**AC servo motor with drive, 5.5 kW**

**Who and why**
- Postal and airport operators are renewing the level shuttle and pusher axes in their sorting halls.
- They buy by framework tender. Any fitter must be able to swap a set using published interfaces.
- We need 5,000 sets a year.

**Performance**
- 5.5 kW: 35 N m continuous at 1,500 rpm, 70 N m peak
- Three-phase 380 V supply
- Shaft position read to 0.05° or finer; the machine homes after power-up
- Stops a load of 0.04 kg m² from full speed once every 30 s
- Nothing has to be held with the power off; the machine has its own emergency stop

**Must fit**
- Motor flange: 180 mm square, four 13.5 mm holes on a 200 mm circle, pilot 114.3 h7
- Shaft: 35 h6, tip 65 mm in front of the flange, key 10 x 8 x 50, M8 centre thread
- A coupling or pulley of up to 10 kg sits on the shaft
- The controller's 50-pole half-pitch plug; RS-485 passed from drive to drive on RJ45 leads
- Every cable to the motor unplugs at the motor

**Size and mass**
- Motor: at most 340 mm behind the flange face
- Drive, in a cabinet: at most 125 wide, 250 high and 220 mm deep
- Motor and drive together: at most 38 kg

**Environment**
- Air up to 40 °C
- Motor IP65 with its plugs fitted; drive IP20

**Making it**
- We are an electric motor works. Our stamping presses go up to 100 t, and final assembly is by hand.

# The design

**Torque without a gear**

At 1,500 rpm the shaft turns at 157 rad/s, so 35 N m is 5.5 kW and the peak is 11 kW. A smaller, faster motor behind a 3:1 planetary stage would do the same work. But 0.05° is 3 arcminutes, and an ordinary planetary stage has that much backlash alone. I drive directly.

An induction motor at 4 % slip would put about 230 W into its rotor, and that heat could leave only through the air gap and the shaft. I choose a permanent-magnet rotor. It is 95 mm across and 140 mm long in a 97 mm bore, so the gap is 1 mm a side. The shear at its surface is 35 / (2π x 0.0475² x 0.140) = 17.6 kPa, and twice that at peak, which is reasonable for a closed motor.

Length decides the winding. With twelve slots and eight poles, each tooth carries its own coil, and the end turns stand only 13 mm beyond the iron. A winding spread over several slots would need about 40 mm, roughly 50 mm more over both ends. I have 36 mm to spare.

Twelve slots and eight poles cog every 15°. I stand the poles 3.75° off the key and turn the rear half of the core over. The halves then lie 7.5° apart, half a period, and their main cogging cancels. One lamination serves both halves. The magnets are 4 mm neodymium arcs, glued between ribs. At peak torque the glue carries 70 / 0.043 / 32 = 51 N a magnet, about 0.05 MPa. A glass band goes over them.

I expect about 2.9 N m/A, so 12 A continuous and 24 A peak. Two 1.12 mm wires in parallel give 1.97 mm², or 6.1 A/mm². Each coil holds 200 g of copper, which is 11.3 m of the pair and 0.10 ohm. Four in series make a phase, so the loss is 3 x 12² x 0.40 = 173 W cold and about 240 W hot. There is no motor fan, so this heat must leave through the housing and the machine's flange.

**A housing that keeps its grip when hot**

The housing section is the same from end to end, so I extrude it in 6063 and bore it. A die casting would need draft: 1° over 208 mm is 3.6 mm a side to turn away. In aluminium it weighs about 3.2 kg. In steel the same shape would weigh 9.3 kg and bring the set to about 31.6 + 6.1 = 37.7 kg, which leaves next to nothing of the 38 kg.

Aluminium grows faster than the laminations. By 110 °C the bore gains about 0.17 mm on them, so a shrink fit of 0.08 mm would let go. I keep 0.08 mm on two 15 mm lands to centre the stack, and fill a shallow relief between them with heat-conducting epoxy. It cures at 140 °C. The housing then cools on to the hard epoxy and still grips by about 0.06 mm at 110 °C. Peak torque asks only 0.016 MPa of the bond.

Both shields are A380 die castings with turned spigots. Eight M6 screws hold each. At the front, where the torque passes to the machine, each screw answers for 70 / 0.094 / 8 = 93 N, which friction in the joint holds. The housing is cut back at its corners for the mounting bolts.

**Shaft and bearings**

The shaft is C45. At the coupling keyway I count only a 30 mm core, and 70 N m gives 13 MPa in torsion. The key bears on the hub over 40 x 3 mm at 33 MPa.

The 6308 in front is fixed, between shoulder and circlip on the shaft and between shoulder and retainer in the shield. A 10 kg coupling at mid-key loads it with 98 x 271.5 / 210 = 127 N, small against this bearing's rating of about 41 kN. The 6306 at the rear floats against a wave washer, since the housing outgrows the shaft by about 0.2 mm when hot. The retainer is stamped from 3 mm steel. All its cuts together need about 65 t, so it fits our presses, as does the stator lamination at about 35 t.

For IP65 a lip seal runs on the shaft at 3 m/s. Its track must be hardened to 45 HRC, which the model doesn't call for yet. The seal comes out from the front, so a fitter can change it without opening the motor. O-rings close the three housing joints, and flat gaskets lie under the two receptacles. An optical encoder of 2,500 lines gives 10,000 counts a turn, or 0.036°. A flat on the shaft clocks it, and slots in its mount trim the commutation. There is no brake, because nothing has to be held.

**133 W through a narrow drive**

I estimate that the power module loses 133 W at 12 A. Without a fan, even if I used up the cabinet room with thirteen fins 58 mm high and 246 mm long, I would have 0.37 m². At 6 W/m²K and a 45 K rise that sheds 100 W. So an 80 mm fan, 25 mm deep, blows on ten fins. At an estimated 12.5 L/s the air warms by about 10 K.

The heat sink could stand at the back. The power board would then lie over 120 mm behind the front, and every terminal would need a wire. I stand the plate on edge instead, 5 mm thick, with fins and fan on its left and boards on its right. Terminals and sockets are soldered at the boards' front edges.

The rectified supply is about 540 V. Four 400 V capacitors in two series pairs make 1,000 µF. They are 70 mm long and the electronics side is 55 mm deep, so they stand through holes in the plate, in the fan's air.

Stopping the load releases ½ x 0.0486 x 157² = 600 J, counting the estimated rotor inertia. Between 540 and 700 V the capacitors take only 99 J. A 50 ohm, 100 W resistor on the plate takes most of the rest; one stop in 30 s averages 20 W.

The chassis is one A380 casting: plate, fins, posts and mounting wall. The fins are 54 mm high, and 26 mm under the fan. All but one of the lanes between them are 4.4 mm wide at the root, so the die's blades are slender and I make them changeable inserts. The covers are moulded in flame-retardant PC-ABS and snap on. The terminal cover is polycarbonate with one screw.

**Putting it together**

The stator is wound, wedged and impregnated, and the warm housing goes over it. The rotor enters with its front bearing and shield already on. The rear shield, encoder and encoder cover follow; the encoder's lead is plugged in before its cover shuts.

In the drive, the resistor, fan and fin cover go on the left of the chassis. The power, capacitor and control boards go in from the right, then the shell and the front. The display's lead has slack, so it can be plugged in with the front held 80 mm off. Motor and encoder cables plug into receptacles on top of the motor.

**Check against the brief**

- 35 N m at 1,500 rpm: to be tested. The 240 W of copper heat has no fan, and a poorly conducting mount will cost torque. The winding's temperature at 40 °C, iron losses included, is still to be worked out, and the buyer must be asked what his mounts conduct.
- 70 N m peak: shaft, key and joints carry it: 3 x 13 = 39 MPa at the keyway's notch, where C45 bears over 100; 33 MPa on the key, of about 100; 0.13 MPa on the glue at the core's bore, of over 1; and 93 N a shield screw, of about 1,000 N of friction. The torque at 24 A is to be tested.
- 380 V supply: module and capacitors are rated for it, at 1,200 V and 2 x 400 V. The link reaches 700 V in braking, so a terminal strip and link and resistor plugs for 600 V would fall short by 100 V, and a power receptacle for 500 V by 200 V. I buy all four for 1,000 V DC. The resistor plug's poles stand 10 mm apart for it instead of 7.92 mm, and the receptacle's 2.4 mm pins are 7.5 mm clear of each other. The insulation there is to be tested.
- Position: resolution met, 0.036°; the encoder's accuracy is to be tested.
- Stopping: the mean is met, 20 W on a 100 W resistor. The 600 J pulse is to be tested.
- Holding: none needed, none fitted. If an emergency stop cut gates and mains at once, the axis would coast. That can crush someone, so the drive first brakes it to rest, 0.0486 x 157 / 35 = 0.22 s at rated torque. A safety relay with a 0.5 s delay comes in the box, for the machine's emergency-stop circuit. It orders the braking at once, and cuts gates and mains when the delay is over. The stop is to be tested on each axis.
- Flange, shaft and key: met, with a 180 mm flange, four 13.5 mm holes on 200 mm, pilot 114.28, shaft 34.99, tip at 65 mm, key 10 x 8 x 50 and M8. 10 kg coupling or pulley: met for its weight; a belt's pull is not given and must be checked for each axis.
- Control plug, RJ45 sockets and unplugging cables: met; the RS-485 link is to be tested. For any fitter to swap a set, the pin tables, the RS-485 protocol and the drive's settings have yet to be published.
- Motor length: met, 304 of 340 mm.
- Drive: met, 121.2 x 220 x 198.4 mm over label and earth screws, of 125 x 250 x 220.
- Mass: met by estimate. All pieces drawn, the drive's included, come to 30.6 kg. I allow 1 kg more for leads, resin and the small parts on the boards, which makes 31.6 of 38 kg.
- 40 °C air: to be tested. With a 15 mm fan, 11 L/s and 44 mm fins I estimate up to 87 °C at the module's base and 6 K more with braking, so 93 °C, while the thermal cut-out may act from 91 °C. The 25 mm fan moves 12.5 L/s: there it still gives about 100 x (1 - 12.5 / 31) = 60 Pa, and the lanes take 45 x (12.5 / 11)² = 58 Pa. So the air warms by 1.3 K less. The 54 mm fins have 16 % more surface. Their ends are cooler, so I count 9 %, and the other 42 K of the rise fall by 42 - 42 / 1.09 = 3.5 K. That leaves 88 °C, only 3 K below the cut-out, and these temperatures are estimates. If the test reaches 91 °C, the fins must be made longer and the drive taller, for which 30 mm of height is still free. A slower fan of this size will not do. This one draws 5 W, which loads the 15 W auxiliary supply with 13.9 W. What it may give in the drive's warm air must be checked.
- IP65 and IP20: to be tested. The shaft seal's track must be hardened first. The encoder receptacle has no transit cap, so the motor is sealed only once its plugs are on.
- 5,000 a year: extrusion, die casting, stamping and moulding suit it. The hours for 1.4 million stator laminations and for assembly by hand are not worked out yet.

The capacitors also stay charged for minutes after switch-off, so the fitter has to wait before opening the terminals. A resistor of 100,000 ohm lies across each. I count 20 % more capacity than marked, and a dead auxiliary supply, since a working one helps to drain them. From 700 V to 60 V then takes 1.2 x 100 x ln(700 / 60) = 295 s. A yellow label on the terminal cover tells him to wait 10 minutes, twice as long, and then to check that less than 60 V is left between P and N. The discharge is to be measured before the label is printed. The drive's lower left fixing screw lies behind the chassis's front wall, so the driver has to lean about 3° to pass under it.

Four of the tests hold up the release: those of the insulation at 700 V, the emergency stop and the discharge guard people, and a drive that runs hotter than I estimate may trip at 40 °C.

design.py (build123d, millimetres) builds the pieces and their assembly, and ends with product, the parts list, where each made piece names the folder of its shop programs. Its other words: bodies: what moves as one, the first standing still; joins: how the copies of a body hold; joints: a tree, each at 0 in the pose drawn; cables: drawn only; order: each copy with the way it comes from, and how far; show: about six seconds of the product at work; beside: lies by the product; yearly: how many are made in a year; spec: the ratings, loads, sizes and flows of such a product; drives: what moves each axis; tools: tool points with their payload. Part 1 of 3:

FILE: design.py
"""AC servo set, as shipped: a 180 mm frame motor (380 V, 5.5 kW, 35 N m, 1500 rpm) and its drive."""

import math
from functools import cache

from build123d import *


# ---------------------------------------------------------------- motor
# Motor pieces lie along z, which runs back from the flange face; y is up.
STOCK = 0.5  # machining stock on the die castings
EDGE_BREAK = 0.4  # chamfer on their cut edges that a hand meets
FRAME, FRAME_R, FLANGE_T = 180, 18, 16
MOUNT_PCD, MOUNT_D = 200, 13.5  # 180 frame flange
PILOT_D, PILOT_H = 114.3, 3.2  # 180 frame pilot, h7
BARREL_R = 89
FLAT_HALF, RIB_IN, RIB_OUT = 25, 41, 55  # from the middle of a side: flat, groove, screw rib
TIE_NEAR, TIE_FAR = 47.5, 81.5  # the eight shield screws
TIE_CBORE, TIE_SINK, TIE_TAP = 11.3, 6.5, 18
HOUSING_END, LUG_END, SHIELD_END = 224, 241, 252
TOWER, TOWER_Z, TOWER_FOOT, TOWER_TOP, TOWER_ARC = 41, 245, 84, 114, 26
TOWER_BORE, TOWER_FLOOR, LEAD_D, LEAD_Z, LEAD_L = 33, 82.5, 17, 238.5, 7
TOWER_TAP, COVER_TAP, EARTH_TAP, RETAINER_TAP, PAD_TAP = 8, 9.5, 9, 11, 6  # depths of threads
FRONT_BORE, STATOR_D, SPIGOT_L, FRONT_PLAY, REAR_PLAY = 163, 165, 7, 0.07, 0.1
RAW_BORE = 161  # as extruded
GROOVE_W, GROOVE_H, GROOVE_AT = 3, 1.5, 3.5  # O-ring grooves; how far along a spigot they lie
FRONT_RING_D, REAR_RING_D, COVER_RING_D, CORD = FRONT_BORE - 2 * GROOVE_H, STATOR_D - 2 * GROOVE_H, 90, 2  # O-rings

SHAFT_D, SHAFT_TIP, SHAFT_SHOULDER = 35, -65, -3  # 35 h6
KEY_W, KEY_H, KEY_L, KEY_Z, KEY_SINK = 10, 8, 50, -35, 5  # DIN 6885 A
KEYWAY_W = KEY_W - 0.03  # P9
SHAFT_ANGLE = 5
SLEEVE_WALL, SLEEVE_FLANGE, SLEEVE_END, SLEEVE_HOLE = 1.3, 50, -4.5, 9
CAP_GRIP = 0.2  # the two transit caps are moulded so much tight, a side
SEAL, SEAL_Z, LIP_D, PILOT_FLOOR = (38, 58, 8), 0, 54, -0.7  # bore, outside, width; it is changed from the front
FRONT_BEARING, FRONT_BEARING_Z = (40, 90, 23), 15  # 6308
REAR_BEARING, REAR_BEARING_Z = (30, 72, 19), 227  # 6306
HUB_END, SEAL_END = FRONT_BEARING_Z + FRONT_BEARING[2], SEAL_Z + SEAL[2]
HUB_FACE = HUB_END - 0.15  # the bearing stands proud, so that the retainer is sprung on to it
REAR_BEARING_END = REAR_BEARING_Z + REAR_BEARING[2]
CLIP_GROOVE, CLIP_W = 37.5, 1.85  # DIN 471 40
WASHER_H = 2  # room of the wave washer
RETAINER_D, RETAINER_BORE, RETAINER_T, RETAINER_PCD = 132, 81, 3, 118

STACK_Z, STACK_L, LAM_T = 66, 140, 0.5
STACK_END, LAMS = STACK_Z + STACK_L, round(STACK_L / LAM_T)
SLOTS, STATOR_BORE = 12, 97
# The stator is shrunk in and bonded. Two lands centre it; between them a relief holds heat-conducting epoxy, which is cured with both at 140 C.
# The housing then cools on to the hard epoxy, 0.23 tight, and still grips by 0.06 at 110 C
SHRINK_FIT, SEAT_LAND, BOND_D, BOND_RAMP = 0.08, 15, STATOR_D + 0.25, 3
TOOTH_W, TOOTH_TIP, TOOTH_ROOT, SLOT_MOUTH, SLOT_R = 14, 51, 72, 3.5, 1
PEG_PCD, PEG_D, PEG_PLAY = 153, 4, 0.5  # stacking holes; the end insulators' pegs stand loose in them, and the liners centre their teeth
LINER_T, LINER_PLAY, LINER_OVER, LINER_LIP = 0.35, 0.05, 3.2, 4.5
LINING = LINER_T + LINER_PLAY
INSULATOR_D, SADDLE_H = 160, LINER_OVER
COIL_GAP = SLOT_MOUTH / 2  # the winding needle's lane runs down the slot as wide as its mouth
WEDGE_T, WEDGE_OVER = 1, 12
POLES, CORE_D, CORE_BORE, ROTOR_SEAT = 8, 86, 50.15, 50
MAGNET_T, MAGNET_ARC, MAGNET_L, MAGNET_ROWS, BAND_T = 4, 39, 34.6, 4, 0.5
# The poles stand a quarter of a cogging period off the key. The rear half of the core is turned over, so that the halves' cogging cancels
SKEW = 360 / math.lcm(SLOTS, POLES) / 4
CORE_KEY_W, CORE_KEY_H = 8, 3
RING_D, RING_T, RING_EDGE, COLLAR_D, COLLAR_L = 92, 6, 0.5, 56, 6
RING_FIT = 0.09  # of which 0.04 is left at 110 C

PLATFORM_D, PLATFORM_PLAY, PLATFORM_END, SHAFT_HOLE = 84, 0.15, 255, 28
COVER_END, COVER_FLANGE, COVER_PCD, COVER_LAND, COVER_PAD, PAD_START = 304, 6, 110, 132, 46, 271.5
STUB_D, STUB_Z, SHAFT_END, STUB_FLAT, FLAT_L = 9, 254, 272, 4, 7  # encoder seat; its flat is in line with the keyways
ENCODER_D, ENCODER_END, ENCODER_FOOT, HUB_WEB = 48, 284, 28, 3
WING_PCD, WING_W, WING_T, WING_TRIM = 60, 8, 0.25, 10  # spring mount; its slots trim the commutation by so many degrees each way
RELIEF_D, RELIEF_H = 52, 1.5  # the wings spring free over this hollow in the encoder's seat
ENCODER_PLUG, ENCODER_PLUG_Y, ENCODER_PLUG_SINK = (12, 5, 10), -16, 4
EARTH_AT, EARTH_Z, EARTH_LUG_T = (-24, 62), 236, 0.8
PLAIN_WASHER_T, LOCK_WASHER_T = 0.8, 0.5  # ISO 7089 and DIN 137, M4
GASKET_T, GASKET_SET = 1.5, 1.25  # free and squeezed
POWER_SOCKET = (40, 31.8, 4.5, 35, 18)  # holes and thread of shell size 22: flange, hole square, flange thickness, shell, its height
SIGNAL_SOCKET, SIGNAL_Z, SIGNAL_HOLE = (28.6, 23, 1.6, 22.2, 11), 286.5, 21  # MIL-DTL-26482 shell size 14; its plug comes down clear of the tower
CAP_D, CAP_RIM, CAP_LIP, CAP_H, CAP_WALL = 38.4, 40, 2, 19.5, 1.5
LABEL_T, LABEL_R, WARNING_R, WARNING_AT = 0.2, 1.5, 23, (-3.5, 124)
MOTOR_LABEL, MOTOR_LABEL_Z = (37, 57), 112

# ---------------------------------------------------------------- drive
# Drive pieces start at the front right bottom corner; x is to the right, y back, z up.
DRIVE_AT, DRIVE_TURN = (-99.5, -6, 0), 28.3
DRIVE_W, DRIVE_D, DRIVE_H = 121, 196, 220
WALL, SEAM, BACK_Y = 2.2, 30, 191  # plastic walls; front and rear end of the shells
SINK_X, DECK_X, SINK_FRONT = -62, -57, 34.5  # the heat sink's plate and the back of its front wall
LEDGE_X, LEDGE_Z = -109.5, 208
EAR_D, EAR_IN = 6, 5.5
FOOT_SLOT_XS = (EAR_IN - DRIVE_W, -11)  # they drop over two screws set beforehand; the left one and the two ears are then screwed tight
EARTH_TAB, EARTH_XS, EARTH_H, EARTH_T = (-82, -60.5, 2, 13), (-78, -67), 6.5, 7  # left, right, front, top
FAN, FAN_T, FAN_HOLES, FAN_X, FAN_Y, FAN_Z = 80, 25, 71.5, -89, 109.2, 110
FIN_PITCH, FIN_ROOT, FIN_DRAFT, FIN_TIP, FIN_Z = 7.4, 3, 1, -116, (17, 203)
FRONT_FINS, REAR_FINS, SCREW_LANE = 2, 8, 8.2  # the fins stand on both sides of a wider lane, in which the module's screw holes end
SPILL_FINS, SPILL_H = 2, 48  # a gap in the last fins lets the fan blow on the link capacitors
MODULE, MODULE_HOLES, MODULE_X, MODULE_FOOT = (45, 107.5, 17), 93, -56, 3
MODULE_Y, MODULE_Z = 88.8, 98
RESISTOR, RESISTOR_HOLES, RESISTOR_Y, RESISTOR_Z, LUG_T = (26, 110, 14), 124, 52, 105, 1.5
FAN_WAY, RESISTOR_WAY, GROMMET_WALL = ((160, 208), 11), ((56, 197), 17), 1.5  # place and hole of each grommet, which its lead's plug passes
MODULE_BOSS, RESISTOR_BOSS, SPACER_TAP, LINK_TAP, FAN_TAP = 4, 3, 8, 7.5, 12
BARB, LUG_BARB, BARB_L = 0.6, 1.2, 3.5  # on the front cover's tongues and on the heat sink's lugs
RAIL_W, RAIL_T, RAIL_PLAY, RAIL_TIPS = 3, 2.5, 0.15, (-117, -19)  # rails on the heat sink's walls carry the two shells
GUIDE_Y, GUIDE_T, GUIDE_TIP = (60, 126), 1.5, -9  # two ribs of the shell embrace the control board
SHELL_TAB, SHELL_CATCH, TAB_SLIT, TAB_ROOT = (109, 128), -53.5, 0.8, -47
FIN_COVER_TABS = ((35.5, 51), (138, 154))
NOTCH_DRAFT = 3  # in the notches that take these tabs
SLOT_W = 2.8
FIN_SLOTS, FIN_SLOT_Y, FIN_SLOT_PITCH = 19, 45, 7.6
TOP_SLOT_YS = [48.5 + 6.1 * k for k in range(23) if k != 6]
VENTS, VENT_Y, VENT_PITCH, VENT_ROWS = 7, 143.8, 7.2, ((17, 50.5), (59.5, 105), (115, 160.5), (169.5, 203))
SCOOP = ((106, -0.5), (118, 4), (131, 7.4), (146, 9.8), (166, 11.1), (195, 11.5))  # y and depth of the way to the right ear
DRIVE_LABEL, DRIVE_LABEL_AT = (77, 37), (82.5, 108.5)
DISCHARGE_LABEL, DISCHARGE_LABEL_AT = (17, 50), (-64, 100)  # on the terminal cover, beside its holes
SPARE_FIELD, FIELD_DEPTH = (55, 106, 48, 68), 0.3  # a sunk field for a second label

FRONT_W, TONGUE_T, TONGUE_W, CATCH_Y = 83, 1.6, 12, 33
SIDE_TONGUE_ZS, END_TONGUE_X = (41.5, 178.5), -30
CORNER_R = WALL / 2  # inside corners of the front cover
PANEL_Y, PANEL_T, PANEL = 9, 1, (-56.5, -1.7, 187.7, 218)
PANEL_BACK = PANEL_Y + PANEL_T + 2  # the inner face behind the panel and the socket pocket
PANEL_GATE, GATE_RELIEF = (-29, 189.5), (3, 0.8)  # the pin gate on the panel's back; the hollow that takes its vestige
RECESS_X, RECESS_Z, RECESS_FLARE = -58.6, 185.6, 16
WINDOW, WINDOW_R = (-44.7, -13.4, 204, 215.8), 0.5
BUTTONS, BUTTON_X, BUTTON_PITCH, BUTTON_Z, BUTTON_D = 4, -44.1, 10, 197.6, 7.8
BUTTON_FLANGE, BUTTON_FOOT, BUTTON_PLAY = 9.4, 5.6, 0.15  # the flange's square foot keeps a key upright, and fits one way only
POCKET, POCKET_Y = (-23.2, -3.8, 43.3, 162.5), 9.5
BAY_X, BAY_Z, BAY_Y, BAY_RIBS = -36.3, (17.4, 179.8), 24, (30, 79, 117)
BEAD_W, BEAD_H = 2.4, 0.8  # the raised rim beside and above the terminal cover
EAR_SEAT, LID_SCREW = (-63.6, 197.7, 5), (-73, 189)  # right edge, top, depth
LID_X, LID_T, LID_HOOK, HOOK_H = -74.5, 2, (-54, -41), 4.4
SKIRT_X, SKIRT_Y = (-58.6, -57.2), 11.5  # a rib behind the terminal cover stiffens it, and leaves the wires a gap that no finger enters
POLES_J1, POLE_TOP, POLE_PITCH, POLE_X, POLE_HOLE = 12, 170.3, 13, -47.8, (11, 7.5)
POLE_ZS = [POLE_TOP - POLE_PITCH * k for k in range(POLES_J1)]
STRIP, STRIP_FRONT, STRIP_FACE = (-56.5, 37), 4.6, 16  # terminal strip: left face and back; its barriers' tops; its screw seats

# Boards: outline as y0, y1, z0, z1 (the display board: x0, x1, z0, z1)
BOARD_T, POWER_T, SPACER_L = 1.6, 2, 30
POWER_X, POWER_BOARD = MODULE_X + MODULE[2], (28, 138, 6, 212)
SPACER_POSTS = ((46, 12), (46, 182), (122, 12), (122, 182))
CONTROL_X, CONTROL_BOARD = POWER_X + POWER_T + SPACER_L, (12.5, 128, 7, 187)
LINK_X, LINK_BOARD, LINK_Y = -35, (142, 189, 12, 200), 169.5
LINK_POSTS = [(y, z) for z in (64, 156) for y in (152, 184)]
CAPACITOR, CAPACITOR_ZS, CAPACITOR_GAP = (35, 70), (41, 87, 133, 179), 3  # the cans stand through the heat sink in the fan's air, with this gap all round
CAPACITOR_PITCH, CAPACITOR_PIN = 10, (1.5, 4)
DISPLAY_Y, DISPLAY_BOARD, DISPLAY_POSTS = 18, (-57, -3.5, 188, 215.3), ((-53, 202), (-7.5, 202))
DIGITS, DIGITS_AT, STRIP_PIN_Y = (30, 10, 6), ((WINDOW[0] + WINDOW[1]) / 2, 209.6), 32.5
LINK_PLUG, LINK_WIRES = (122.5, 28), ((147, 23), (147, 33))
RESISTOR_PLUG, FAN_PLUG = (47.5, 163), (131, 204)
SUPPLY, SUPPLY_AT = (52.5, 40, 25.5), (88.3, 191.5)
POWER_HEADER, CONTROL_HEADER, DISPLAY_HEADER, DISPLAY_PLUG = (132.5, 150), (120, 150), (30, 172), (-20, 196)
SOCKET_Y, RJ45_Z, CN1, CN2 = 7, 145.5, (104.5, 52, 35), (61.8, 33, 16.5)  # half-pitch sockets: height, flange, shell

PITCH = {3: 0.5, 4: 0.7, 5: 0.8, 6: 1, 8: 1.25}
CLEAR = {3: 3.4, 4: 4.5, 5: 5.5, 6: 6.6}
BASE = (Align.CENTER, Align.CENTER, Align.MIN)
CUT = Mode.SUBTRACT


# ---------------------------------------------------------------- sketches and patterns
def polar(r, angle):
    return r * math.cos(math.radians(angle)), r * math.sin(math.radians(angle))


def turned(point, angle):
    """A point (x, y) or (x, y, corner radius) turned about the origin."""
    c, s = polar(1, angle)
    return (point[0] * c - point[1] * s, point[0] * s + point[1] * c, *point[2:])


def circle_of(pcd, count, start=0):
    return [polar(pcd / 2, start + 360 * k / count) for k in range(count)]


def square_of(side, u=0, v=0):
    return [(u + a * side / 2, v + b * side / 2) for a, b in ((1, 1), (-1, 1), (-1, -1), (1, -1))]


def at_x(x):
    """Sketch plane with y and z; it faces +x."""
    return Plane.YZ.offset(x)


def at_y(y):
    """Sketch plane with x and z; it faces -y."""
    return Plane.XZ.offset(-y)


def at_z(z):
    return Plane.XY.offset(z)


def outline(plane, *points):
    """A closed outline through points (u, v) or (u, v, corner radius)."""
    area = sum(a[0] * b[1] - b[0] * a[1] for a, b in zip(points, points[1:] + points[:1]))
    with BuildSketch(plane) as sketch:
        Polygon(*[p[:2] for p in (points if area > 0 else points[::-1])], align=None)
        for radius in {p[2] for p in points if len(p) > 2 and p[2]}:
            corners = [p[:2] for p in points if p[2:] == (radius,)]
            fillet([v for v in sketch.vertices() if any(math.dist((v.X, v.Y), c) < 1e-4 for c in corners)], radius)
    return sketch.sketch


def panel(plane, u0, u1, v0, v1, radius=0):
    return outline(plane, (u0, v0, radius), (u1, v0, radius), (u1, v1, radius), (u0, v1, radius))


def discs(plane, points, d):
    with BuildSketch(plane) as sketch:
        with Locations(*points):
            Circle(d / 2)
    return sketch.sketch


def oblongs(plane, spans, width, upright=False):
    """Round-ended slots, each (from, to, across)."""
    with BuildSketch(plane) as sketch:
        for a, b, across in spans:
            with Locations((across, (a + b) / 2) if upright else ((a + b) / 2, across)):
                SlotOverall(b - a, width, rotation=90 * upright)
    return sketch.sketch


def half_section(*points):
    """An (r, z) outline, to be revolved about z."""
    return outline(Plane.XZ, *points)


def band(inner, outer, z0, z1):
    return panel(Plane.XZ, inner / 2, outer / 2, z0, z1)


def tapped(plane, points, d, depth):
    """Blind tapped holes from a plane, drilled four pitches deeper; a negative depth runs against its normal."""
    with BuildPart() as holes:
        extrude(discs(plane, points, d), amount=depth)
        extrude(discs(plane, points, tap_drill(d)), amount=depth + math.copysign(4 * PITCH[d], depth))
    return holes.part


def tap_drill(d):
    return round(d - PITCH[d] + 0.01, 1)


def web(root, hub, rim, thick=4):
    """A drafted radial rib on the floor z = root, from hub (r, z) to rim (r, z)."""
    with BuildPart() as rib:
        ends = [(r, z, thick / 2 - abs(z - root) * math.tan(math.radians(2))) for r, z in (hub, rim)]
        loft([outline(at_x(r), (-thick / 2, root), (thick / 2, root), (top, z), (-top, z)) for r, z, top in ends], ruled=True)
    return rib.part


TIES = [turned((side * TIE_NEAR, TIE_FAR), 90 * k) for k in range(4) for side in (1, -1)]
LUG_CORES = [turned((side * 37.5, 84.6), 90 * k) for k in range(4) for side in (1, -1)]
MOUNTS, RETAINER_HOLES, COVER_HOLES = circle_of(MOUNT_PCD, 4, 45), circle_of(RETAINER_PCD, 4, 45), circle_of(COVER_PCD, 4, 45)
WING_HOLES, PEGS = circle_of(WING_PCD, 2), circle_of(PEG_PCD, 6, 30)
TOWER_HOLES, PAD_HOLES = square_of(POWER_SOCKET[1], 0, TOWER_Z), square_of(SIGNAL_SOCKET[1], 0, SIGNAL_Z)
FAN_POSTS = square_of(FAN_HOLES, FAN_Y, FAN_Z)
FIN_YS = sorted(MODULE_Y + side * (SCREW_LANE / 2 + FIN_PITCH * k) for side, count in ((-1, FRONT_FINS), (1, REAR_FINS)) for k in range(count))
FAN_LEAD_Y = FIN_YS[-SPILL_FINS] - FIN_PITCH / 2  # the fan's leads rise between two fins
MODULE_SCREWS = [(MODULE_Y, MODULE_Z + side * MODULE_HOLES / 2) for side in (1, -1)]
RESISTOR_SCREWS = [(RESISTOR_Y, RESISTOR_Z + side * RESISTOR_HOLES / 2) for side in (1, -1)]
EARS = [(-EAR_IN, DRIVE_H - EAR_IN), (EAR_IN - DRIVE_W, DRIVE_H - EAR_IN)]
FOOT_SLOTS = [(x, EAR_IN) for x in FOOT_SLOT_XS]
EARTH_HOLES = [(x, EARTH_H) for x in EARTH_XS]
BUTTON_XS = [BUTTON_X + BUTTON_PITCH * k for k in range(BUTTONS)]
MID_HEIGHT = at_z(DRIVE_H / 2)


# ---------------------------------------------------------------- motor frame
def spigot_profile(d, tip, root, lead=0.5):
    """A turned register or bore as (r, z), from its chamfered mouth to its root; a negative lead makes it a bore."""
    return [(d / 2 - lead, tip), (d / 2, tip + math.copysign(lead, root - tip)), (d / 2, root)]


PILOT = spigot_profile(PILOT_D - 0.02, -PILOT_H, 0)
FRONT_SPIGOT = spigot_profile(FRONT_BORE - FRONT_PLAY, FLANGE_T + SPIGOT_L, FLANGE_T)
BEARING_SEAT = spigot_profile(FRONT_BEARING[1], HUB_FACE, FRONT_BEARING_Z, -0.8)
SEAL_SEAT = [*spigot_profile(SEAL[1], PILOT_FLOOR, SEAL_END, -0.7), (LIP_D / 2 - 1, SEAL_END)]
FRONT_BORES = [*BEARING_SEAT, (LIP_D / 2, FRONT_BEARING_Z), (LIP_D / 2, SEAL_END - 1.5)]
STATOR_SEAT, HOUSING_MOUTH = spigot_profile(STATOR_D, HOUSING_END, STACK_Z, -0.8), spigot_profile(FRONT_BORE, FLANGE_T, STACK_Z, -0.8)
BOND_RELIEF = [(STATOR_D / 2, STACK_END - SEAT_LAND), (BOND_D / 2, STACK_END - SEAT_LAND - BOND_RAMP),
               (BOND_D / 2, STACK_Z + SEAT_LAND + BOND_RAMP), (STATOR_D / 2, STACK_Z + SEAT_LAND)]
REAR_SPIGOT = spigot_profile(STATOR_D - REAR_PLAY, HOUSING_END - SPIGOT_L, HOUSING_END)
REAR_SEAT = spigot_profile(REAR_BEARING[1] + 0.02, REAR_BEARING_Z - 1.2, REAR_BEARING_END + WASHER_H, -1)
REAR_BORES = [*REAR_SEAT, (SHAFT_HOLE / 2, REAR_SEAT[-1][1]), (SHAFT_HOLE / 2, PLATFORM_END + 1)]
PLATFORM, COVER_SEAT = spigot_profile(PLATFORM_D - PLATFORM_PLAY, PLATFORM_END, SHIELD_END), spigot_profile(PLATFORM_D, SHIELD_END, PLATFORM_END + 1, -0.5)


def flange_pockets():
    """The back of the flange is cored out between its rim, the spigot and the screw bosses."""
    top, depth = at_z(FLANGE_T + STOCK), FLANGE_T - 4
    with BuildPart() as pockets:
        extrude(panel(top, 3 - FRAME / 2, FRAME / 2 - 3, 3 - FRAME / 2, FRAME / 2 - 3, FRAME_R - 3), amount=-depth, taper=2.5)
        for points, d in (([(0, 0)], FRONT_BORE + 1.6), (TIES, 15.5), (MOUNTS, 22)):
            extrude(discs(top, points, d), amount=-depth, taper=-2.5, mode=CUT)
    return pockets.part


@cache
def front_shield_casting():
    spigot, back, seat, seal = FRONT_BORE / 2 + STOCK, FLANGE_T + SPIGOT_L + STOCK, FRONT_BEARING[1] / 2, SEAL[1] / 2
    floor = 5  # back of the front wall
    with BuildPart() as shield:
        with BuildSketch(at_z(-STOCK)):
            RectangleRounded(FRAME, FRAME, FRAME_R)
        extrude(amount=FLANGE_T + 2 * STOCK, taper=1)
        chamfer(shield.edges().group_by(Axis.Z)[-1], STOCK + EDGE_BREAK)
        revolve(band(0, 160, -1, back), Axis.Z, mode=CUT)
        revolve(half_section(
            (seal - 0.3, PILOT_FLOOR), (40, PILOT_FLOOR), (40.3, -1.7), (43.7, -1.7), (44.2, 1.5, 0.8), (47.3, 1.5, 0.8), (47.8, -2), (51.7, -2),  # grooved pilot
            (52, -PILOT_H), (PILOT_D / 2 + 0.35, -PILOT_H), (PILOT_D / 2 + 0.5, -STOCK), (spigot + 0.5, -STOCK), (spigot - 0.2, back),
            (77.9, back), (77.1, floor, 2), (seat + 5.3, floor, 2), (seat + 4.5, HUB_FACE + STOCK),  # spigot ring and bearing hub
            (seat - 0.25, HUB_FACE + STOCK), (seat - 0.9, FRONT_BEARING_Z + STOCK), (42, FRONT_BEARING_Z + STOCK), (41.5, 5, 1.5),
            (seal + 4.6, 5, 1.5), (seal + 4.3, SEAL_END + 3), (LIP_D / 2 - 0.3, SEAL_END + 3), (LIP_D / 2 - 0.5, SEAL_END - STOCK), (seal - 0.7, SEAL_END - STOCK)), Axis.Z)
        with PolarLocations(0, 8):
            add(web(floor - 1, (seat + 3, 32), (79.5, FLANGE_T - 1), 4.6))
        extrude(discs(at_z(floor - 1), RETAINER_HOLES, 9.5), amount=HUB_FACE + STOCK - floor + 1, taper=1)
        add(flange_pockets(), mode=CUT)
        extrude(discs(at_z(FLANGE_T + STOCK), MOUNTS, MOUNT_D - 0.5), amount=-FLANGE_T - 2 * STOCK, taper=2, mode=CUT)
        extrude(discs(at_z(FLANGE_T + STOCK), TIES, 6), amount=-FLANGE_T, taper=2, mode=CUT)
        extrude(discs(at_z(-STOCK), TIES, TIE_CBORE), amount=TIE_SINK + STOCK, taper=3, mode=CUT)
    return shield.part


def make_front_shield():
    back, groove = FRONT_SPIGOT[0][1], FLANGE_T + GROOVE_AT
    with BuildPart() as shield:
        add(front_shield_casting())
        revolve(half_section((PILOT[0][0] - 0.5, -PILOT_H - 0.5), *PILOT[1:], (FRAME, 0), (FRAME, -5)), Axis.Z, mode=CUT)
        revolve(half_section((77, back + 2), (77, back), *FRONT_SPIGOT, (FRAME, FLANGE_T), (FRAME, back + 2)), Axis.Z, mode=CUT)
        revolve(band(FRONT_RING_D, FRAME, groove - GROOVE_W / 2, groove + GROOVE_W / 2), Axis.Z, mode=CUT)
        revolve(half_section((0, HUB_END + 2), (70, HUB_END + 2), (70, HUB_FACE), *FRONT_BORES, (0, FRONT_BORES[-1][1])), Axis.Z, mode=CUT)
        revolve(half_section((0, PILOT_FLOOR), *SEAL_SEAT, (0, SEAL_END)), Axis.Z, mode=CUT)
        extrude(discs(Plane.XY, MOUNTS, MOUNT_D), amount=FLANGE_T, mode=CUT)
        extrude(discs(Plane.XY, TIES, CLEAR[6]), amount=FLANGE_T, mode=CUT)
        add(tapped(at_z(HUB_FACE), RETAINER_HOLES, 4, -RETAINER_TAP), mode=CUT)
        rim = [edge for edge in shield.edges().filter_by_position(Axis.Z, -0.01, 0.01) if edge.position_at(0).length > BARREL_R - TIE_CBORE]
        mouths = shield.edges().filter_by(GeomType.CIRCLE).filter_by_position(Axis.Z, FLANGE_T - 0.01, FLANGE_T + 0.01).filter_by(lambda edge: math.isclose(edge.radius, MOUNT_D / 2))
        chamfer([*rim, *mouths], EDGE_BREAK)
    return shield.part


@cache
def housing_section():
    with BuildSketch() as section:
        Circle(BARREL_R)
        with PolarLocations(0, 4):
            Rectangle(2 * FLAT_HALF, FRAME / 2, align=(Align.CENTER, Align.MIN))
            with GridLocations(RIB_IN + RIB_OUT, 0, 2, 1):
                Rectangle(RIB_OUT - RIB_IN, FRAME / 2, align=(Align.CENTER, Align.MIN))
        fillet(section.vertices().filter_by(lambda v: abs(math.hypot(v.X, v.Y) - BARREL_R) < 0.01), 1)
        fillet(section.vertices().filter_by(lambda v: abs(max(abs(v.X), abs(v.Y)) - FRAME / 2) < 0.01), 1.5)
        Circle(RAW_BORE / 2, mode=CUT)
    return section.sketch


def front_edge_break():
    """The chamfer along one side of the housing's front end, where flat and ribs stand proud of the flange."""
    with BuildPart() as wedge:
        extrude(outline(at_x(0), (FRAME / 2 - EDGE_BREAK, FLANGE_T), (FRAME / 2, FLANGE_T), (FRAME / 2, FLANGE_T + EDGE_BREAK)), amount=RIB_OUT, both=True)
    return wedge.part


def make_housing():
    with BuildPart() as housing:
        extrude(housing_section().moved(Pos(0, 0, FLANGE_T)), amount=HOUSING_END - FLANGE_T, dir=(0, 0, 1))
        revolve(half_section((0, FLANGE_T), *HOUSING_MOUTH, *STATOR_SEAT[::-1], (0, HOUSING_END)), Axis.Z, mode=CUT)
        revolve(half_section(*BOND_RELIEF), Axis.Z, mode=CUT)
        with PolarLocations(0, 4):
            add(front_edge_break(), mode=CUT)
        for z, way in ((FLANGE_T, 1), (HOUSING_END, -1)):
            add(tapped(at_z(z), TIES, 6, way * TIE_TAP), mode=CUT)
    return housing.part


def tower_room():
    """The hollow of the connector tower, between its four screw bosses; in front it is sunk to the shield's wall."""
    half, top = TOWER_BORE / 2 + 0.5, at_y(TOWER_TOP)
    with BuildPart() as room:
        extrude(panel(top, -half, half, TOWER_Z - half, TOWER_Z + half), amount=TOWER_TOP - TOWER_FOOT - 4.5, taper=1.5)
        extrude(panel(top, -half, half, TOWER_Z - half, SHIELD_END - 3), amount=TOWER_TOP - TOWER_FLOOR, taper=1.5)
        extrude(discs(top, TOWER_HOLES, 6.4), amount=TOWER_TOP - TOWER_FLOOR, taper=-1.5, mode=CUT)
    return room.part


@cache
def rear_shield_casting():
    face, spigot, seat, half = HOUSING_END - STOCK, STATOR_D / 2 + STOCK, REAR_BEARING[1] / 2, FRAME / 2
    nose, floor, top, pocket = face - SPIGOT_L, SHIELD_END - 4.5, PLATFORM_END + STOCK, REAR_BEARING_END + WASHER_H - STOCK
    with BuildPart() as shield:
        for u, v in ((RIB_OUT, half), (half, RIB_OUT)):
            extrude(panel(at_z(face), -u, u, -v, v, 2), amount=LUG_END - face, taper=1)
        revolve(band(0, 162, face, LUG_END), Axis.Z, mode=CUT)
        revolve(half_section(
            (79.2, nose), (spigot - 0.2, nose), (spigot, face), (BARREL_R, face), (BARREL_R - 1.4, SHIELD_END - 0.5, 4),
            (64, SHIELD_END - 0.5), (63, SHIELD_END + STOCK), (PLATFORM_D / 2 + 0.6, SHIELD_END + STOCK), (PLATFORM_D / 2 + 0.4, top),  # encoder seat
            (RELIEF_D / 2, top), (RELIEF_D / 2 - 0.3, PLATFORM_END - RELIEF_H), (SHAFT_HOLE / 2 - 0.7, PLATFORM_END - RELIEF_H),
            (SHAFT_HOLE / 2 - 0.3, pocket + 2), (29, pocket + 2), (29.3, pocket), (seat - 0.85, pocket),
            (seat - 0.25, REAR_BEARING_Z - 1), (seat + 5, REAR_BEARING_Z - 1), (seat + 6, floor, 2), (78.6, floor, 1.5)), Axis.Z)  # bearing hub
        with PolarLocations(0, 4, 45):
            add(web(floor + 1, (seat + 3, 232), (70, floor + 0.5)))
        extrude(discs(at_z(floor + 1), COVER_HOLES, 9.4), amount=EARTH_Z - floor - 1, taper=2)
        extrude(discs(at_z(floor + 1), [EARTH_AT], 9.4), amount=EARTH_Z - floor - 1, taper=2)
        extrude(panel(at_y(TOWER_FOOT), -TOWER / 2 - 0.3, TOWER / 2 + 0.3, TOWER_Z - TOWER / 2 - 0.3, TOWER_Z + TOWER / 2 + 0.3, 3.5), amount=TOWER_FOOT - TOWER_TOP, taper=1)
        extrude(outline(at_x(-TOWER), (TOWER_FOOT, SHIELD_END), (TOWER_FOOT + 0.7, SHIELD_END + 20), (TOWER_FOOT - 1, SHIELD_END + 20), (TOWER_FOOT - 1, SHIELD_END)), amount=2 * TOWER, mode=CUT)
        add(tower_room(), mode=CUT)
        extrude(discs(at_z(LUG_END), TIES, TIE_CBORE), amount=-TIE_SINK, taper=3, mode=CUT)
        extrude(discs(at_z(face), TIES, 6), amount=LUG_END - face, taper=2, mode=CUT)
        # the rim is cored out, except under the tower
        ring = half_section((spigot, face), (spigot + 3.8, face), (spigot + 3.2, LUG_END - 3), (spigot + 0.6, LUG_END - 3))
        revolve(ring.rotate(Axis.Z, 90 + TOWER_ARC / 2), Axis.Z, 360 - TOWER_ARC, mode=CUT)
        extrude(discs(at_z(LUG_END), LUG_CORES, 5), amount=-13, taper=2.5, mode=CUT)
    return shield.part


def make_rear_shield():
    nose, top, groove = REAR_SPIGOT[0][1], PLATFORM_END + 2, HOUSING_END - GROOVE_AT
    with BuildPart() as shield:
        add(rear_shield_casting())
        revolve(half_section((77, nose - 2), (77, nose), *REAR_SPIGOT, (FRAME, HOUSING_END), (FRAME, nose - 2)), Axis.Z, mode=CUT)
        revolve(band(REAR_RING_D, FRAME, groove - GROOVE_W / 2, groove + GROOVE_W / 2), Axis.Z, mode=CUT)
        revolve(half_section((0, REAR_SEAT[0][1]), *REAR_BORES, (0, top)), Axis.Z, mode=CUT)
        revolve(half_section((0, top), (0, PLATFORM_END), *PLATFORM, (COVER_LAND / 2, SHIELD_END), (COVER_LAND / 2, top)), Axis.Z, mode=CUT)
        extrude(discs(at_z(HOUSING_END), TIES, CLEAR[6]), amount=LUG_END - HOUSING_END, mode=CUT)
        extrude(discs(at_y(TOWER_FLOOR), [(0, LEAD_Z)], LEAD_D), amount=LEAD_L, mode=CUT)
        add(tapped(at_y(TOWER_TOP), TOWER_HOLES, 3, TOWER_TAP), mode=CUT)
        add(tapped(at_z(SHIELD_END), COVER_HOLES, 4, -COVER_TAP), mode=CUT)
        add(tapped(at_z(EARTH_Z), [EARTH_AT], 4, EARTH_TAP), mode=CUT)
        extrude(discs(at_z(PLATFORM_END), WING_HOLES, 3), amount=REAR_BEARING_END - PLATFORM_END, mode=CUT)
    return shield.part


@cache
def encoder_cover_casting():
    face, bore, top = SHIELD_END - STOCK, PLATFORM_D / 2, SHIELD_END + COVER_FLANGE
    with BuildPart() as cover:
        with BuildSketch(at_z(face)):
            Circle(bore + 8.5)
            with PolarLocations(COVER_PCD / 2 - 5, 4, 45):
                SlotCenterToCenter(10, 12)
        extrude(amount=top - face, taper=2)
        revolve(half_section((0, face), (bore + 3.5, face), (bore + 2, COVER_END, 4), (0, COVER_END)), Axis.Z)
        extrude(panel(at_z(top - 1), -16.5, 16.5, 30, COVER_PAD + 1.1, 1.5), amount=COVER_END - top + 1, taper=1)
        revolve(half_section((0, face), (bore - 0.4, face), (bore - 1.6, COVER_END - 3, 2), (0, COVER_END - 3)), Axis.Z, mode=CUT)
        for x in (-SIGNAL_SOCKET[1] / 2, SIGNAL_SOCKET[1] / 2):  # ribs that keep the receptacle's screw holes blind
            extrude(panel(at_z(COVER_END - 2), x - 3.6, x + 3.6, COVER_PAD - 11.5, COVER_PAD - 3, 1.5), amount=PAD_START - COVER_END + 1.5, taper=1)
    return cover.part


def make_encoder_cover():
    groove = COVER_RING_D + CORD
    with BuildPart() as cover:
        add(encoder_cover_casting())
        revolve(half_section((0, SHIELD_END - 1), (COVER_LAND / 2, SHIELD_END - 1), (COVER_LAND / 2, SHIELD_END), *COVER_SEAT, (0, COVER_SEAT[-1][1])), Axis.Z, mode=CUT)
        revolve(band(groove - GROOVE_W, groove + GROOVE_W, SHIELD_END, SHIELD_END + GROOVE_H), Axis.Z, mode=CUT)
        extrude(discs(at_z(SHIELD_END), COVER_HOLES, CLEAR[4]), amount=COVER_FLANGE, mode=CUT)
        extrude(panel(at_y(COVER_PAD), -20, 20, PAD_START, COVER_END + 1), amount=-3, mode=CUT)
        extrude(discs(at_y(COVER_PAD), [(0, SIGNAL_Z)], SIGNAL_HOLE), amount=12, mode=CUT)
        add(tapped(at_y(COVER_PAD), PAD_HOLES, 3, PAD_TAP), mode=CUT)
    return cover.part


def make_bearing_retainer():
    with BuildPart() as retainer:
        with BuildSketch():
            Circle(RETAINER_D / 2)
            Circle(RETAINER_BORE / 2, mode=CUT)
            with Locations(*RETAINER_HOLES):
                Circle(CLEAR[4] / 2, mode=CUT)
        extrude(amount=RETAINER_T)
    return retainer.part


# ---------------------------------------------------------------- stator
def slot_side(inset=0, lip=None, radius=SLOT_R):
    """One side of the slot on the x axis, from its mouth to the middle of its floor, moved in by inset."""
    half = 180 / SLOTS
    tip, root, flank = TOOTH_TIP + inset, TOOTH_ROOT - inset, -TOOTH_W / 2 - inset
    mouth = SLOT_MOUTH / 2 / math.cos(math.radians(half)) - tip * math.tan(math.radians(half))
    radius = round(radius - inset, 2)
    side = [(tip, mouth if lip is None else -TOOTH_W / 2 - lip), (tip, flank, radius), (root, flank, radius)]
    return [turned(p, half) for p in side] + [(root / math.cos(math.radians(half)), 0, radius)]


def both_sides(side):
    return side + [(p[0], -p[1], *p[2:]) for p in side[-2::-1]]


SLOT = both_sides([(STATOR_BORE / 2 - 1.5, SLOT_MOUTH / 2)] + slot_side())
CORE_KEY = [(ROTOR_SEAT / 2 - CORE_KEY_H + 0.2, side * (CORE_KEY_W - 0.1) / 2, 0.5) for side in (1, -1)]
MAGNET_RIB = (4.2, 0.8)  # width and height of the ribs that locate the magnets, with 0.15 a side
WEDGE_FACE = TOOTH_TIP + LINING


def make_stator_lamination():
    with BuildPart() as lamination:
        with BuildSketch():
            Circle((STATOR_D + SHRINK_FIT) / 2)
            Circle(STATOR_BORE / 2, mode=CUT)
            with PolarLocations(0, SLOTS, 180 / SLOTS):
                add(outline(Plane.XY, *SLOT), mode=CUT)
            with Locations(*PEGS):
                Circle(PEG_D / 2, mode=CUT)
        extrude(amount=LAM_T)
    return lamination.part


def make_slot_liner():
    with BuildPart() as liner:
        section = both_sides(slot_side(LINER_PLAY, LINER_LIP)) + both_sides(slot_side(LINING, LINER_LIP))[::-1]
        extrude(outline(at_z(-LINER_OVER), *section), amount=STACK_L + 2 * LINER_OVER)
    return liner.part


def wedge_section():
    """A T: its head lies on the liner's lips and shuts the slot, its blade parts the slot's two phases."""
    half, back, edge = 180 / SLOTS, WEDGE_FACE + WEDGE_T, -TOOTH_W / 2 - SLOT_R - 0.4
    c, s = polar(1, half)
    side = [turned((WEDGE_FACE, edge), half), turned((back, edge), half), ((back - s * WEDGE_T / 2) / c, WEDGE_T / 2), (TOOTH_ROOT / c - 0.8, WEDGE_T / 2)]
    return [(WEDGE_FACE / c, 0), *side, *[(x, -y) for x, y in side[::-1]]]


def make_slot_wedge():
    with BuildPart() as wedge:
        extrude(outline(at_z(-WEDGE_OVER), *wedge_section()), amount=STACK_L + 2 * WEDGE_OVER)
    return wedge.part


def make_end_insulator():
    with BuildPart() as insulator:
        with BuildSketch():
            Circle(INSULATOR_D / 2)
            RegularPolygon(TOOTH_ROOT + 0.1, SLOTS, major_radius=False, rotation=180 / SLOTS, mode=CUT)
            with PolarLocations(0, SLOTS):
                add(panel(Plane.XY, TOOTH_TIP - 1, TOOTH_ROOT + 1, 0.1 - TOOTH_W / 2, TOOTH_W / 2 - 0.1))
                add(panel(Plane.XY, TOOTH_TIP - 1.9, TOOTH_TIP - 0.1, -10, 10))
        extrude(amount=SADDLE_H)
        with BuildSketch(at_z(SADDLE_H)) as cheeks:
            with PolarLocations(0, SLOTS):
                add(panel(Plane.XY, TOOTH_TIP - 1.9, TOOTH_TIP - 0.1, -10, 10))
                add(panel(Plane.XY, TOOTH_ROOT + 0.1, TOOTH_ROOT + 2.1, -13, 13))
        extrude(cheeks.sketch, amount=8, taper=1)
        extrude(discs(Plane.XY, PEGS, PEG_D - PEG_PLAY), amount=-3, taper=2)
    return insulator.part


COIL_IN, COIL_OUT, COIL_EYE = WEDGE_FACE + WEDGE_T + 0.15, TOOTH_ROOT - 0.5, TOOTH_W / 2 + LINING


def coil_build(r):
    """Thickness of the winding at radius r."""
    return r * math.tan(math.radians(180 / SLOTS)) - COIL_GAP - COIL_EYE


def make_coil():
    with BuildPart() as coil:
        loft([panel(at_x(r), -COIL_EYE - t, COIL_EYE + t, -SADDLE_H - t, STACK_L + SADDLE_H + t, t + 1) for r in (COIL_IN, COIL_OUT) for t in [coil_build(r)]], ruled=True)
        extrude(panel(at_x(TOOTH_TIP), -COIL_EYE, COIL_EYE, -SADDLE_H, STACK_L + SADDLE_H), amount=TOOTH_ROOT - TOOTH_TIP, mode=CUT)
        fillet(coil.faces().sort_by(Axis.X)[-1].inner_wires()[0].edges(), SLOT_R - LINING)  # the last turn lies in the liner's crease
    return coil.part


# ---------------------------------------------------------------- rotor
# Shaft steps from the tip: diameter, where the step ends, chamfer toward the nearer end
SHAFT_STEPS = [
    (SHAFT_D - 0.01, SHAFT_SHOULDER, 1), (SEAL[0], 10, 1.5), (FRONT_BEARING[0] + 0.012, HUB_END, 1), (49, STACK_Z - RING_T - COLLAR_L, 0.5),
    (COLLAR_D, STACK_Z - RING_T, 0.5), (ROTOR_SEAT + RING_FIT, STACK_END + RING_T + 1, 1), (37, REAR_BEARING_Z, 0.5),
    (REAR_BEARING[0] + 0.012, REAR_BEARING_END + 1, 0.8), (25, STUB_Z, 0.5), (STUB_D - 0.01, SHAFT_END, 0.5)]
COLLAR_STEP = 4
TIP_TAP, STUB_TAP, TIP_CENTRE, STUB_CENTRE, CORE_KEY_Z = 19, 11, 10, 5.2, STACK_Z - 1


def shaft_profile(stock=None):
    """stock: {step: what is left on its radius}."""
    points, start = [], SHAFT_TIP
    for k, (d, end, edge) in enumerate(SHAFT_STEPS):
        more = (stock or {}).get(k, 0)
        d, edge = d + 2 * more, edge + more
        points += [(d / 2 - edge, start), (d / 2, start + edge)] if k <= COLLAR_STEP else [(d / 2, start)]
        points += [(d / 2, end - edge), (d / 2 - edge, end)] if k >= COLLAR_STEP else [(d / 2, end)]
        start = end
    return points


def make_shaft():
    with BuildPart() as shaft:
        revolve(half_section((0, SHAFT_TIP), *shaft_profile(), (0, SHAFT_END)), Axis.Z)
        revolve(band(CLIP_GROOVE, 44, FRONT_BEARING_Z - CLIP_W, FRONT_BEARING_Z), Axis.Z, mode=CUT)
        extrude(oblongs(at_y(SHAFT_D / 2 - KEY_SINK), [(KEY_Z - KEY_L / 2, KEY_Z + KEY_L / 2, 0)], KEYWAY_W, True), amount=-KEY_H, mode=CUT)
        extrude(oblongs(at_y(ROTOR_SEAT / 2 - CORE_KEY_H), [(CORE_KEY_Z - CORE_KEY_W / 2, STACK_END + 20, 0)], CORE_KEY_W, True), amount=-CORE_KEY_H - 1, mode=CUT)
        extrude(panel(at_y(STUB_FLAT), -STUB_D, STUB_D, SHAFT_END - FLAT_L, SHAFT_END), amount=-1, mode=CUT)
        add(tapped(at_z(SHAFT_TIP), [(0, 0)], 8, TIP_TAP), mode=CUT)
        add(tapped(at_z(SHAFT_END), [(0, 0)], 4, -STUB_TAP), mode=CUT)
        for z, way, r in ((SHAFT_TIP, 1, TIP_CENTRE / 2), (SHAFT_END, -1, STUB_CENTRE / 2)):  # 60 degree centres
            revolve(half_section((0, z), (r, z), (0, z + way * r * math.sqrt(3))), Axis.Z, mode=CUT)
    return shaft.part


def make_rotor_lamination():
    with BuildPart() as lamination:
        with BuildSketch():
            Circle(CORE_D / 2)
            with PolarLocations(CORE_D / 2, POLES, 180 / POLES + SKEW):
                Rectangle(2 * MAGNET_RIB[1], MAGNET_RIB[0])
            Circle(CORE_BORE / 2, mode=CUT)
            add(outline(Plane.XY, *[turned(p, 90) for p in CORE_KEY + [(ROTOR_SEAT / 2 + 1, p[1]) for p in CORE_KEY[::-1]]]))
        extrude(amount=LAM_T)
    return lamination.part


def make_magnet():
    with BuildPart() as magnet:
        revolve(band(CORE_D, CORE_D + 2 * MAGNET_T, 0, MAGNET_L), Axis.Z, MAGNET_ARC)
    return magnet.part


def make_magnet_band():
    with BuildPart() as tape:
        revolve(band(CORE_D + 2 * MAGNET_T, CORE_D + 2 * (MAGNET_T + BAND_T), 0, STACK_L), Axis.Z)
    return tape.part


def make_balance_ring():
    with BuildPart() as ring:
        revolve(band(ROTOR_SEAT, RING_D, 0, RING_T), Axis.Z)
        chamfer(ring.edges().filter_by(GeomType.CIRCLE), RING_EDGE)
    return ring.part


def make_shaft_key():
    with BuildPart() as key:
        extrude(oblongs(at_y(0), [(-KEY_L / 2, KEY_L / 2, 0)], KEY_W, True), amount=-KEY_H)
    return key.part


def sleeve_section(z, r):
    """Across the sleeve: a round of radius r with the hood over the key."""
    grow = r - SHAFT_D / 2
    with BuildSketch(at_z(z)) as section:
        Circle(r)
        add(panel(Plane.XY, -KEY_W / 2 - 0.3 - grow, KEY_W / 2 + 0.3 + grow, 0, SHAFT_D / 2 + KEY_H - KEY_SINK + 0.2 + grow, 0.4 + grow))
    return section.sketch


def sleeve_room():
    grip, mouth = SHAFT_D / 2 - CAP_GRIP, SHAFT_D / 2 + 0.35
    with BuildPart() as room:
        loft([sleeve_section(SHAFT_TIP, grip), sleeve_section(SLEEVE_END, mouth)], ruled=True)
    return room.part


def make_shaft_sleeve():
    nose = SHAFT_D / 2 - CAP_GRIP + SLEEVE_WALL
    with BuildPart() as sleeve:
        loft([sleeve_section(SHAFT_TIP - SLEEVE_WALL, nose), sleeve_section(SLEEVE_END, nose + 0.6)], ruled=True)
        fillet(sleeve.faces().sort_by(Axis.Z)[0].edges(), 0.8)
        revolve(band(0, SLEEVE_FLANGE, SLEEVE_END - SLEEVE_WALL, SLEEVE_END), Axis.Z)
        add(sleeve_room(), mode=CUT)
        extrude(discs(at_z(SHAFT_TIP), [(0, 0)], SLEEVE_HOLE), amount=-SLEEVE_WALL, mode=CUT)
    return sleeve.part


# ---------------------------------------------------------------- bearings, seals, encoder, receptacles
def inner_ring(bore, outside, width):
    with BuildPart() as ring:
        land = (bore + 0.3 * (outside - bore)) / 2
        revolve(half_section((bore / 2, 0, 1), (land, 0), (land, width), (bore / 2, width, 1)), Axis.Z)
        with Locations((0, 0, width / 2)):
            Torus((bore + outside) / 4, 0.15 * (outside - bore), mode=CUT)
    return ring.part


def outer_ring(bore, outside, width):
    """With its balls and seals."""
    with BuildPart() as ring:
        lip, land = (bore + 0.3 * (outside - bore)) / 2 + 0.05, (bore + 0.72 * (outside - bore)) / 2
        revolve(half_section((lip, 0.8), (land, 0.8), (land, 0), (outside / 2, 0, 1), (outside / 2, width, 1), (land, width), (land, width - 0.8), (lip, width - 0.8)), Axis.Z)
        with Locations((0, 0, width / 2)):
            Torus((bore + outside) / 4, 0.15 * (outside - bore) - 0.04)
    return ring.part


def make_front_inner_ring():
    return inner_ring(*FRONT_BEARING)


def make_front_outer_ring():
    return outer_ring(*FRONT_BEARING)


def make_rear_inner_ring():
    return inner_ring(*REAR_BEARING)


def make_rear_outer_ring():
    return outer_ring(*REAR_BEARING)


def make_circlip():
    with BuildPart() as clip:
        with BuildSketch():
            with Locations((0, -0.8)):
                Circle(CLIP_GROOVE / 2 + 3.6)
            with Locations((-3.6, 22), (3.6, 22)):
                Circle(3)
                Circle(1.25, mode=CUT)
            Circle(CLIP_GROOVE / 2, mode=CUT)
            Rectangle(2, 30, align=(Align.CENTER, Align.MIN), mode=CUT)
        extrude(amount=CLIP_W - 0.1)
    return clip.part

def make_wave_washer():
    waves, steps, thick, height = 4, 32, 0.6, WASHER_H + 0.2  # 4 high when free, 160 N as fitted; drawn 0.2 into the bearing
    with BuildPart() as washer:
        for half in (0, 180):
            rises = [(half + 360 * k / steps, (height - thick) / 2 * (1 + math.cos(math.radians(waves * (half + 360 * k / steps))))) for k in range(steps // 2 + 1)]
            loft([panel(Plane.XZ.rotated((0, 0, angle)), 31, 35.5, -z - thick, -z) for angle, z in rises], ruled=True)
    return washer.part


def make_shaft_seal():
    lip, rim, width = SEAL[0] / 2 - 0.2, SEAL[1] / 2 + 0.1, SEAL[2]
    with BuildPart() as seal:
        revolve(half_section((lip + 0.4, 0), (rim, 0), (rim, width - 0.5), (rim - 0.5, width), (rim - 2, width), (rim - 2, 2), (lip + 3, 2),
                             (lip + 3, width - 1), (lip + 1, width - 1), (lip, width - 2.5), (lip + 1.2, 2)), Axis.Z)
    return seal.part


def o_ring(bore):
    with BuildPart() as ring:
        Torus((bore + CORD) / 2, CORD / 2)
    return ring.part


def make_front_o_ring():
    return o_ring(FRONT_RING_D)


def make_rear_o_ring():
    return o_ring(REAR_RING_D)


def make_cover_o_ring():
    return o_ring(COVER_RING_D)


def encoder_plug_section():
    """One corner is cut off, as its key."""
    x, y = ENCODER_PLUG[0] / 2, ENCODER_PLUG[1] / 2
    return [(u, ENCODER_PLUG_Y + v) for u, v in ((-x, -y), (x, -y), (x, y), (1.5 - x, y), (-x, y - 1.5))]


def make_encoder_body():
    foot = ENCODER_FOOT / 2
    arcs = [Edge.make_circle(WING_PCD / 2, start_angle=middle - WING_TRIM, end_angle=middle + WING_TRIM) for middle in (0, 180)]
    with BuildPart() as encoder:
        with BuildSketch(at_z(PLATFORM_END)):
            Rectangle(WING_PCD, WING_W)
            Circle(foot)
            Circle(foot - 3, mode=CUT)
            for arc in arcs:
                SlotArc(arc, WING_W)
                SlotArc(arc, 3.2, mode=CUT)
        extrude(amount=WING_T)
        revolve(half_section((foot - 3, PLATFORM_END + WING_T), (foot, PLATFORM_END + WING_T), (foot, PLATFORM_END + 3), (ENCODER_D / 2, PLATFORM_END + 3),
                             (ENCODER_D / 2, ENCODER_END, 1.5), (8.05, ENCODER_END), (8.05, PLATFORM_END + 3), (foot - 3, PLATFORM_END + 3)), Axis.Z)
        extrude(outline(at_z(ENCODER_END), *encoder_plug_section()), amount=-ENCODER_PLUG_SINK, mode=CUT)
    return encoder.part


def make_encoder_hub():
    with BuildPart() as hub:
        revolve(half_section((STUB_D / 2 + 0.5, PLATFORM_END + 1), (8, PLATFORM_END + 1), (8, SHAFT_END + HUB_WEB), (CLEAR[4] / 2, SHAFT_END + HUB_WEB),
                             (CLEAR[4] / 2, SHAFT_END), (STUB_D / 2, SHAFT_END), (STUB_D / 2, PLATFORM_END + 1.5)), Axis.Z)
        extrude(panel(at_y(STUB_FLAT + 0.02), -3, 3, SHAFT_END - FLAT_L + 1, SHAFT_END), amount=-1)
    return hub.part


def make_encoder_plug():
    with BuildPart() as plug:
        extrude(outline(at_z(ENCODER_END - ENCODER_PLUG_SINK), *encoder_plug_section()), amount=ENCODER_PLUG[2])
    return plug.part


def receptacle(flange, holes, thick, shell, height, tail, pins, pin_d):
    """A square-flanged circular receptacle with its flange on z = 0, a keyed shell above and solder cups below."""
    with BuildPart() as socket:
        extrude(panel(Plane.XY, -flange / 2, flange / 2, -flange / 2, flange / 2, 3), amount=thick)
        extrude(discs(Plane.XY, square_of(holes), 3.2), amount=thick, mode=CUT)
        revolve(half_section((0, -8), (tail / 2, -8), (tail / 2, thick), (shell / 2, thick), (shell / 2, thick + height - 0.6), (shell / 2 - 0.6, thick + height),
                             (shell / 2 - 2, thick + height), (shell / 2 - 2, thick + 2), (0, thick + 2)), Axis.Z)
        extrude(panel(at_z(thick), -1, 1, shell / 2 - 3, shell / 2 - 1.5), amount=height - 1)
        extrude(discs(at_z(-13), pins, pin_d), amount=13 + thick + height - 3)
    return socket.part


POWER_PINS = circle_of(14, 4, 45)  # 7.5 clear of each other, for 700 V


def make_power_receptacle():
    return receptacle(*POWER_SOCKET, 28, POWER_PINS, 2.4)


def make_encoder_receptacle():
    return receptacle(*SIGNAL_SOCKET, 20, circle_of(13.4, 11, 0) + circle_of(5.4, 4, 45), 1)


def gasket(flange, holes, bore):
    with BuildPart() as sheet:
        extrude(panel(Plane.XY, -flange / 2, flange / 2, -flange / 2, flange / 2, 3), amount=GASKET_T)
        extrude(discs(Plane.XY, square_of(holes), 3.2), amount=GASKET_T, mode=CUT)
        Hole(bore / 2)
    return sheet.part


def make_power_gasket():
    return gasket(*POWER_SOCKET[:2], TOWER_BORE)


def make_encoder_gasket():
    return gasket(*SIGNAL_SOCKET[:2], SIGNAL_HOLE)


def make_connector_cap():
    bore, top = POWER_SOCKET[3] / 2, CAP_H - CAP_WALL
    with BuildPart() as cap:
        revolve(half_section((bore + 0.1, 0), (CAP_D / 2 - 0.2, 0), (CAP_D / 2, CAP_H - CAP_LIP), (CAP_RIM / 2, CAP_H - CAP_LIP), (CAP_RIM / 2 - 0.1, CAP_H, 0.6),
                             (4.5, CAP_H), (3.5, CAP_H + 1.2, 1), (0, CAP_H + 1.2), (0, top + 1.2), (2.8, top + 1.2), (3.8, top), (bore - CAP_GRIP, top)), Axis.Z)
    return cap.part


def make_earth_lug():
    with BuildPart() as lug:
        extrude(oblongs(Plane.XY, [(-4, 10, 0)], 8), amount=EARTH_LUG_T)
        extrude(discs(Plane.XY, [(0, 0)], 4.3), amount=EARTH_LUG_T, mode=CUT)
        extrude(discs(at_x(7), [(0, 2.3)], 4.6), amount=7)
    return lug.part


def make_lead_sleeve():
    """Lines the drilled way of the motor leads."""
    with BuildPart() as sleeve:
        revolve(band(LEAD_D - 2, LEAD_D + 0.4, 1.5 - LEAD_L, 4.5), Axis.Z)
    return sleeve.part


WARNING = [(*polar(WARNING_R, 120 * k), 2.5) for k in range(3)]


def make_warning_label():
    with BuildPart() as label:
        extrude(outline(Plane.XY, *WARNING), amount=LABEL_T)
    return label.part


def plain_label(width, height):
    with BuildPart() as label:
        extrude(panel(Plane.XY, -width / 2, width / 2, -height / 2, height / 2, LABEL_R), amount=LABEL_T)
    return label.part


def make_motor_label():
    return plain_label(*MOTOR_LABEL)


def make_drive_label():
    return plain_label(*DRIVE_LABEL)


def make_discharge_label():
    return plain_label(*DISCHARGE_LABEL)


# ---------------------------------------------------------------- drive: heat sink and shells
SNAP_Z = DRIVE_H - WALL - 0.2  # the lugs that the shells lie on


def cast_wall(face, plan):
    """A wall or rib that is drawn along x, from its drafted outlines in x, z and in x, y."""
    with BuildPart() as wall:
        extrude(outline(at_y(0), *face), amount=-DRIVE_D - 5)
        extrude(outline(Plane.XY, *plan), amount=DRIVE_H, mode=Mode.INTERSECT)
    return wall.part


def snap_lugs():
    """The three barbed lugs on the top edge of the heat sink."""
    with BuildPart() as lugs:
        for (y0, y1), root, catch, way in [(SHELL_TAB, DECK_X - 1, SHELL_CATCH, 1)] + [(tab, SINK_X + 1, SINK_X, -1) for tab in FIN_COVER_TABS]:
            end = catch + way * (BARB_L + 1.5)
            add(cast_wall([(root, SNAP_Z), (catch, SNAP_Z), (catch, SNAP_Z + 0.2 + LUG_BARB), (catch + 0.6 * way, SNAP_Z + 0.15 + LUG_BARB),
                           (catch + way * BARB_L, SNAP_Z - 0.1), (end, SNAP_Z - 0.6), (end, SNAP_Z - 3), (root, SNAP_Z - 3.6)],
                          [(root, y0 + 4), (end, y0 + 4.3), (end, y1 - 4.3), (root, y1 - 4)]))
    return lugs.part


def tab_notches(tabs, catch, mouth):
    """Notches in the top and bottom edge of the heat sink; each widens from its lug's catch to the face that its die half leaves by."""
    with BuildPart() as notches:
        for y0, y1 in tabs:
            extrude(panel(at_x(catch), y0 - 0.2, y1 + 0.2, SNAP_Z, DRIVE_H + 2), amount=mouth - catch, taper=-NOTCH_DRAFT)
        mirror(about=MID_HEIGHT)
    return notches.part
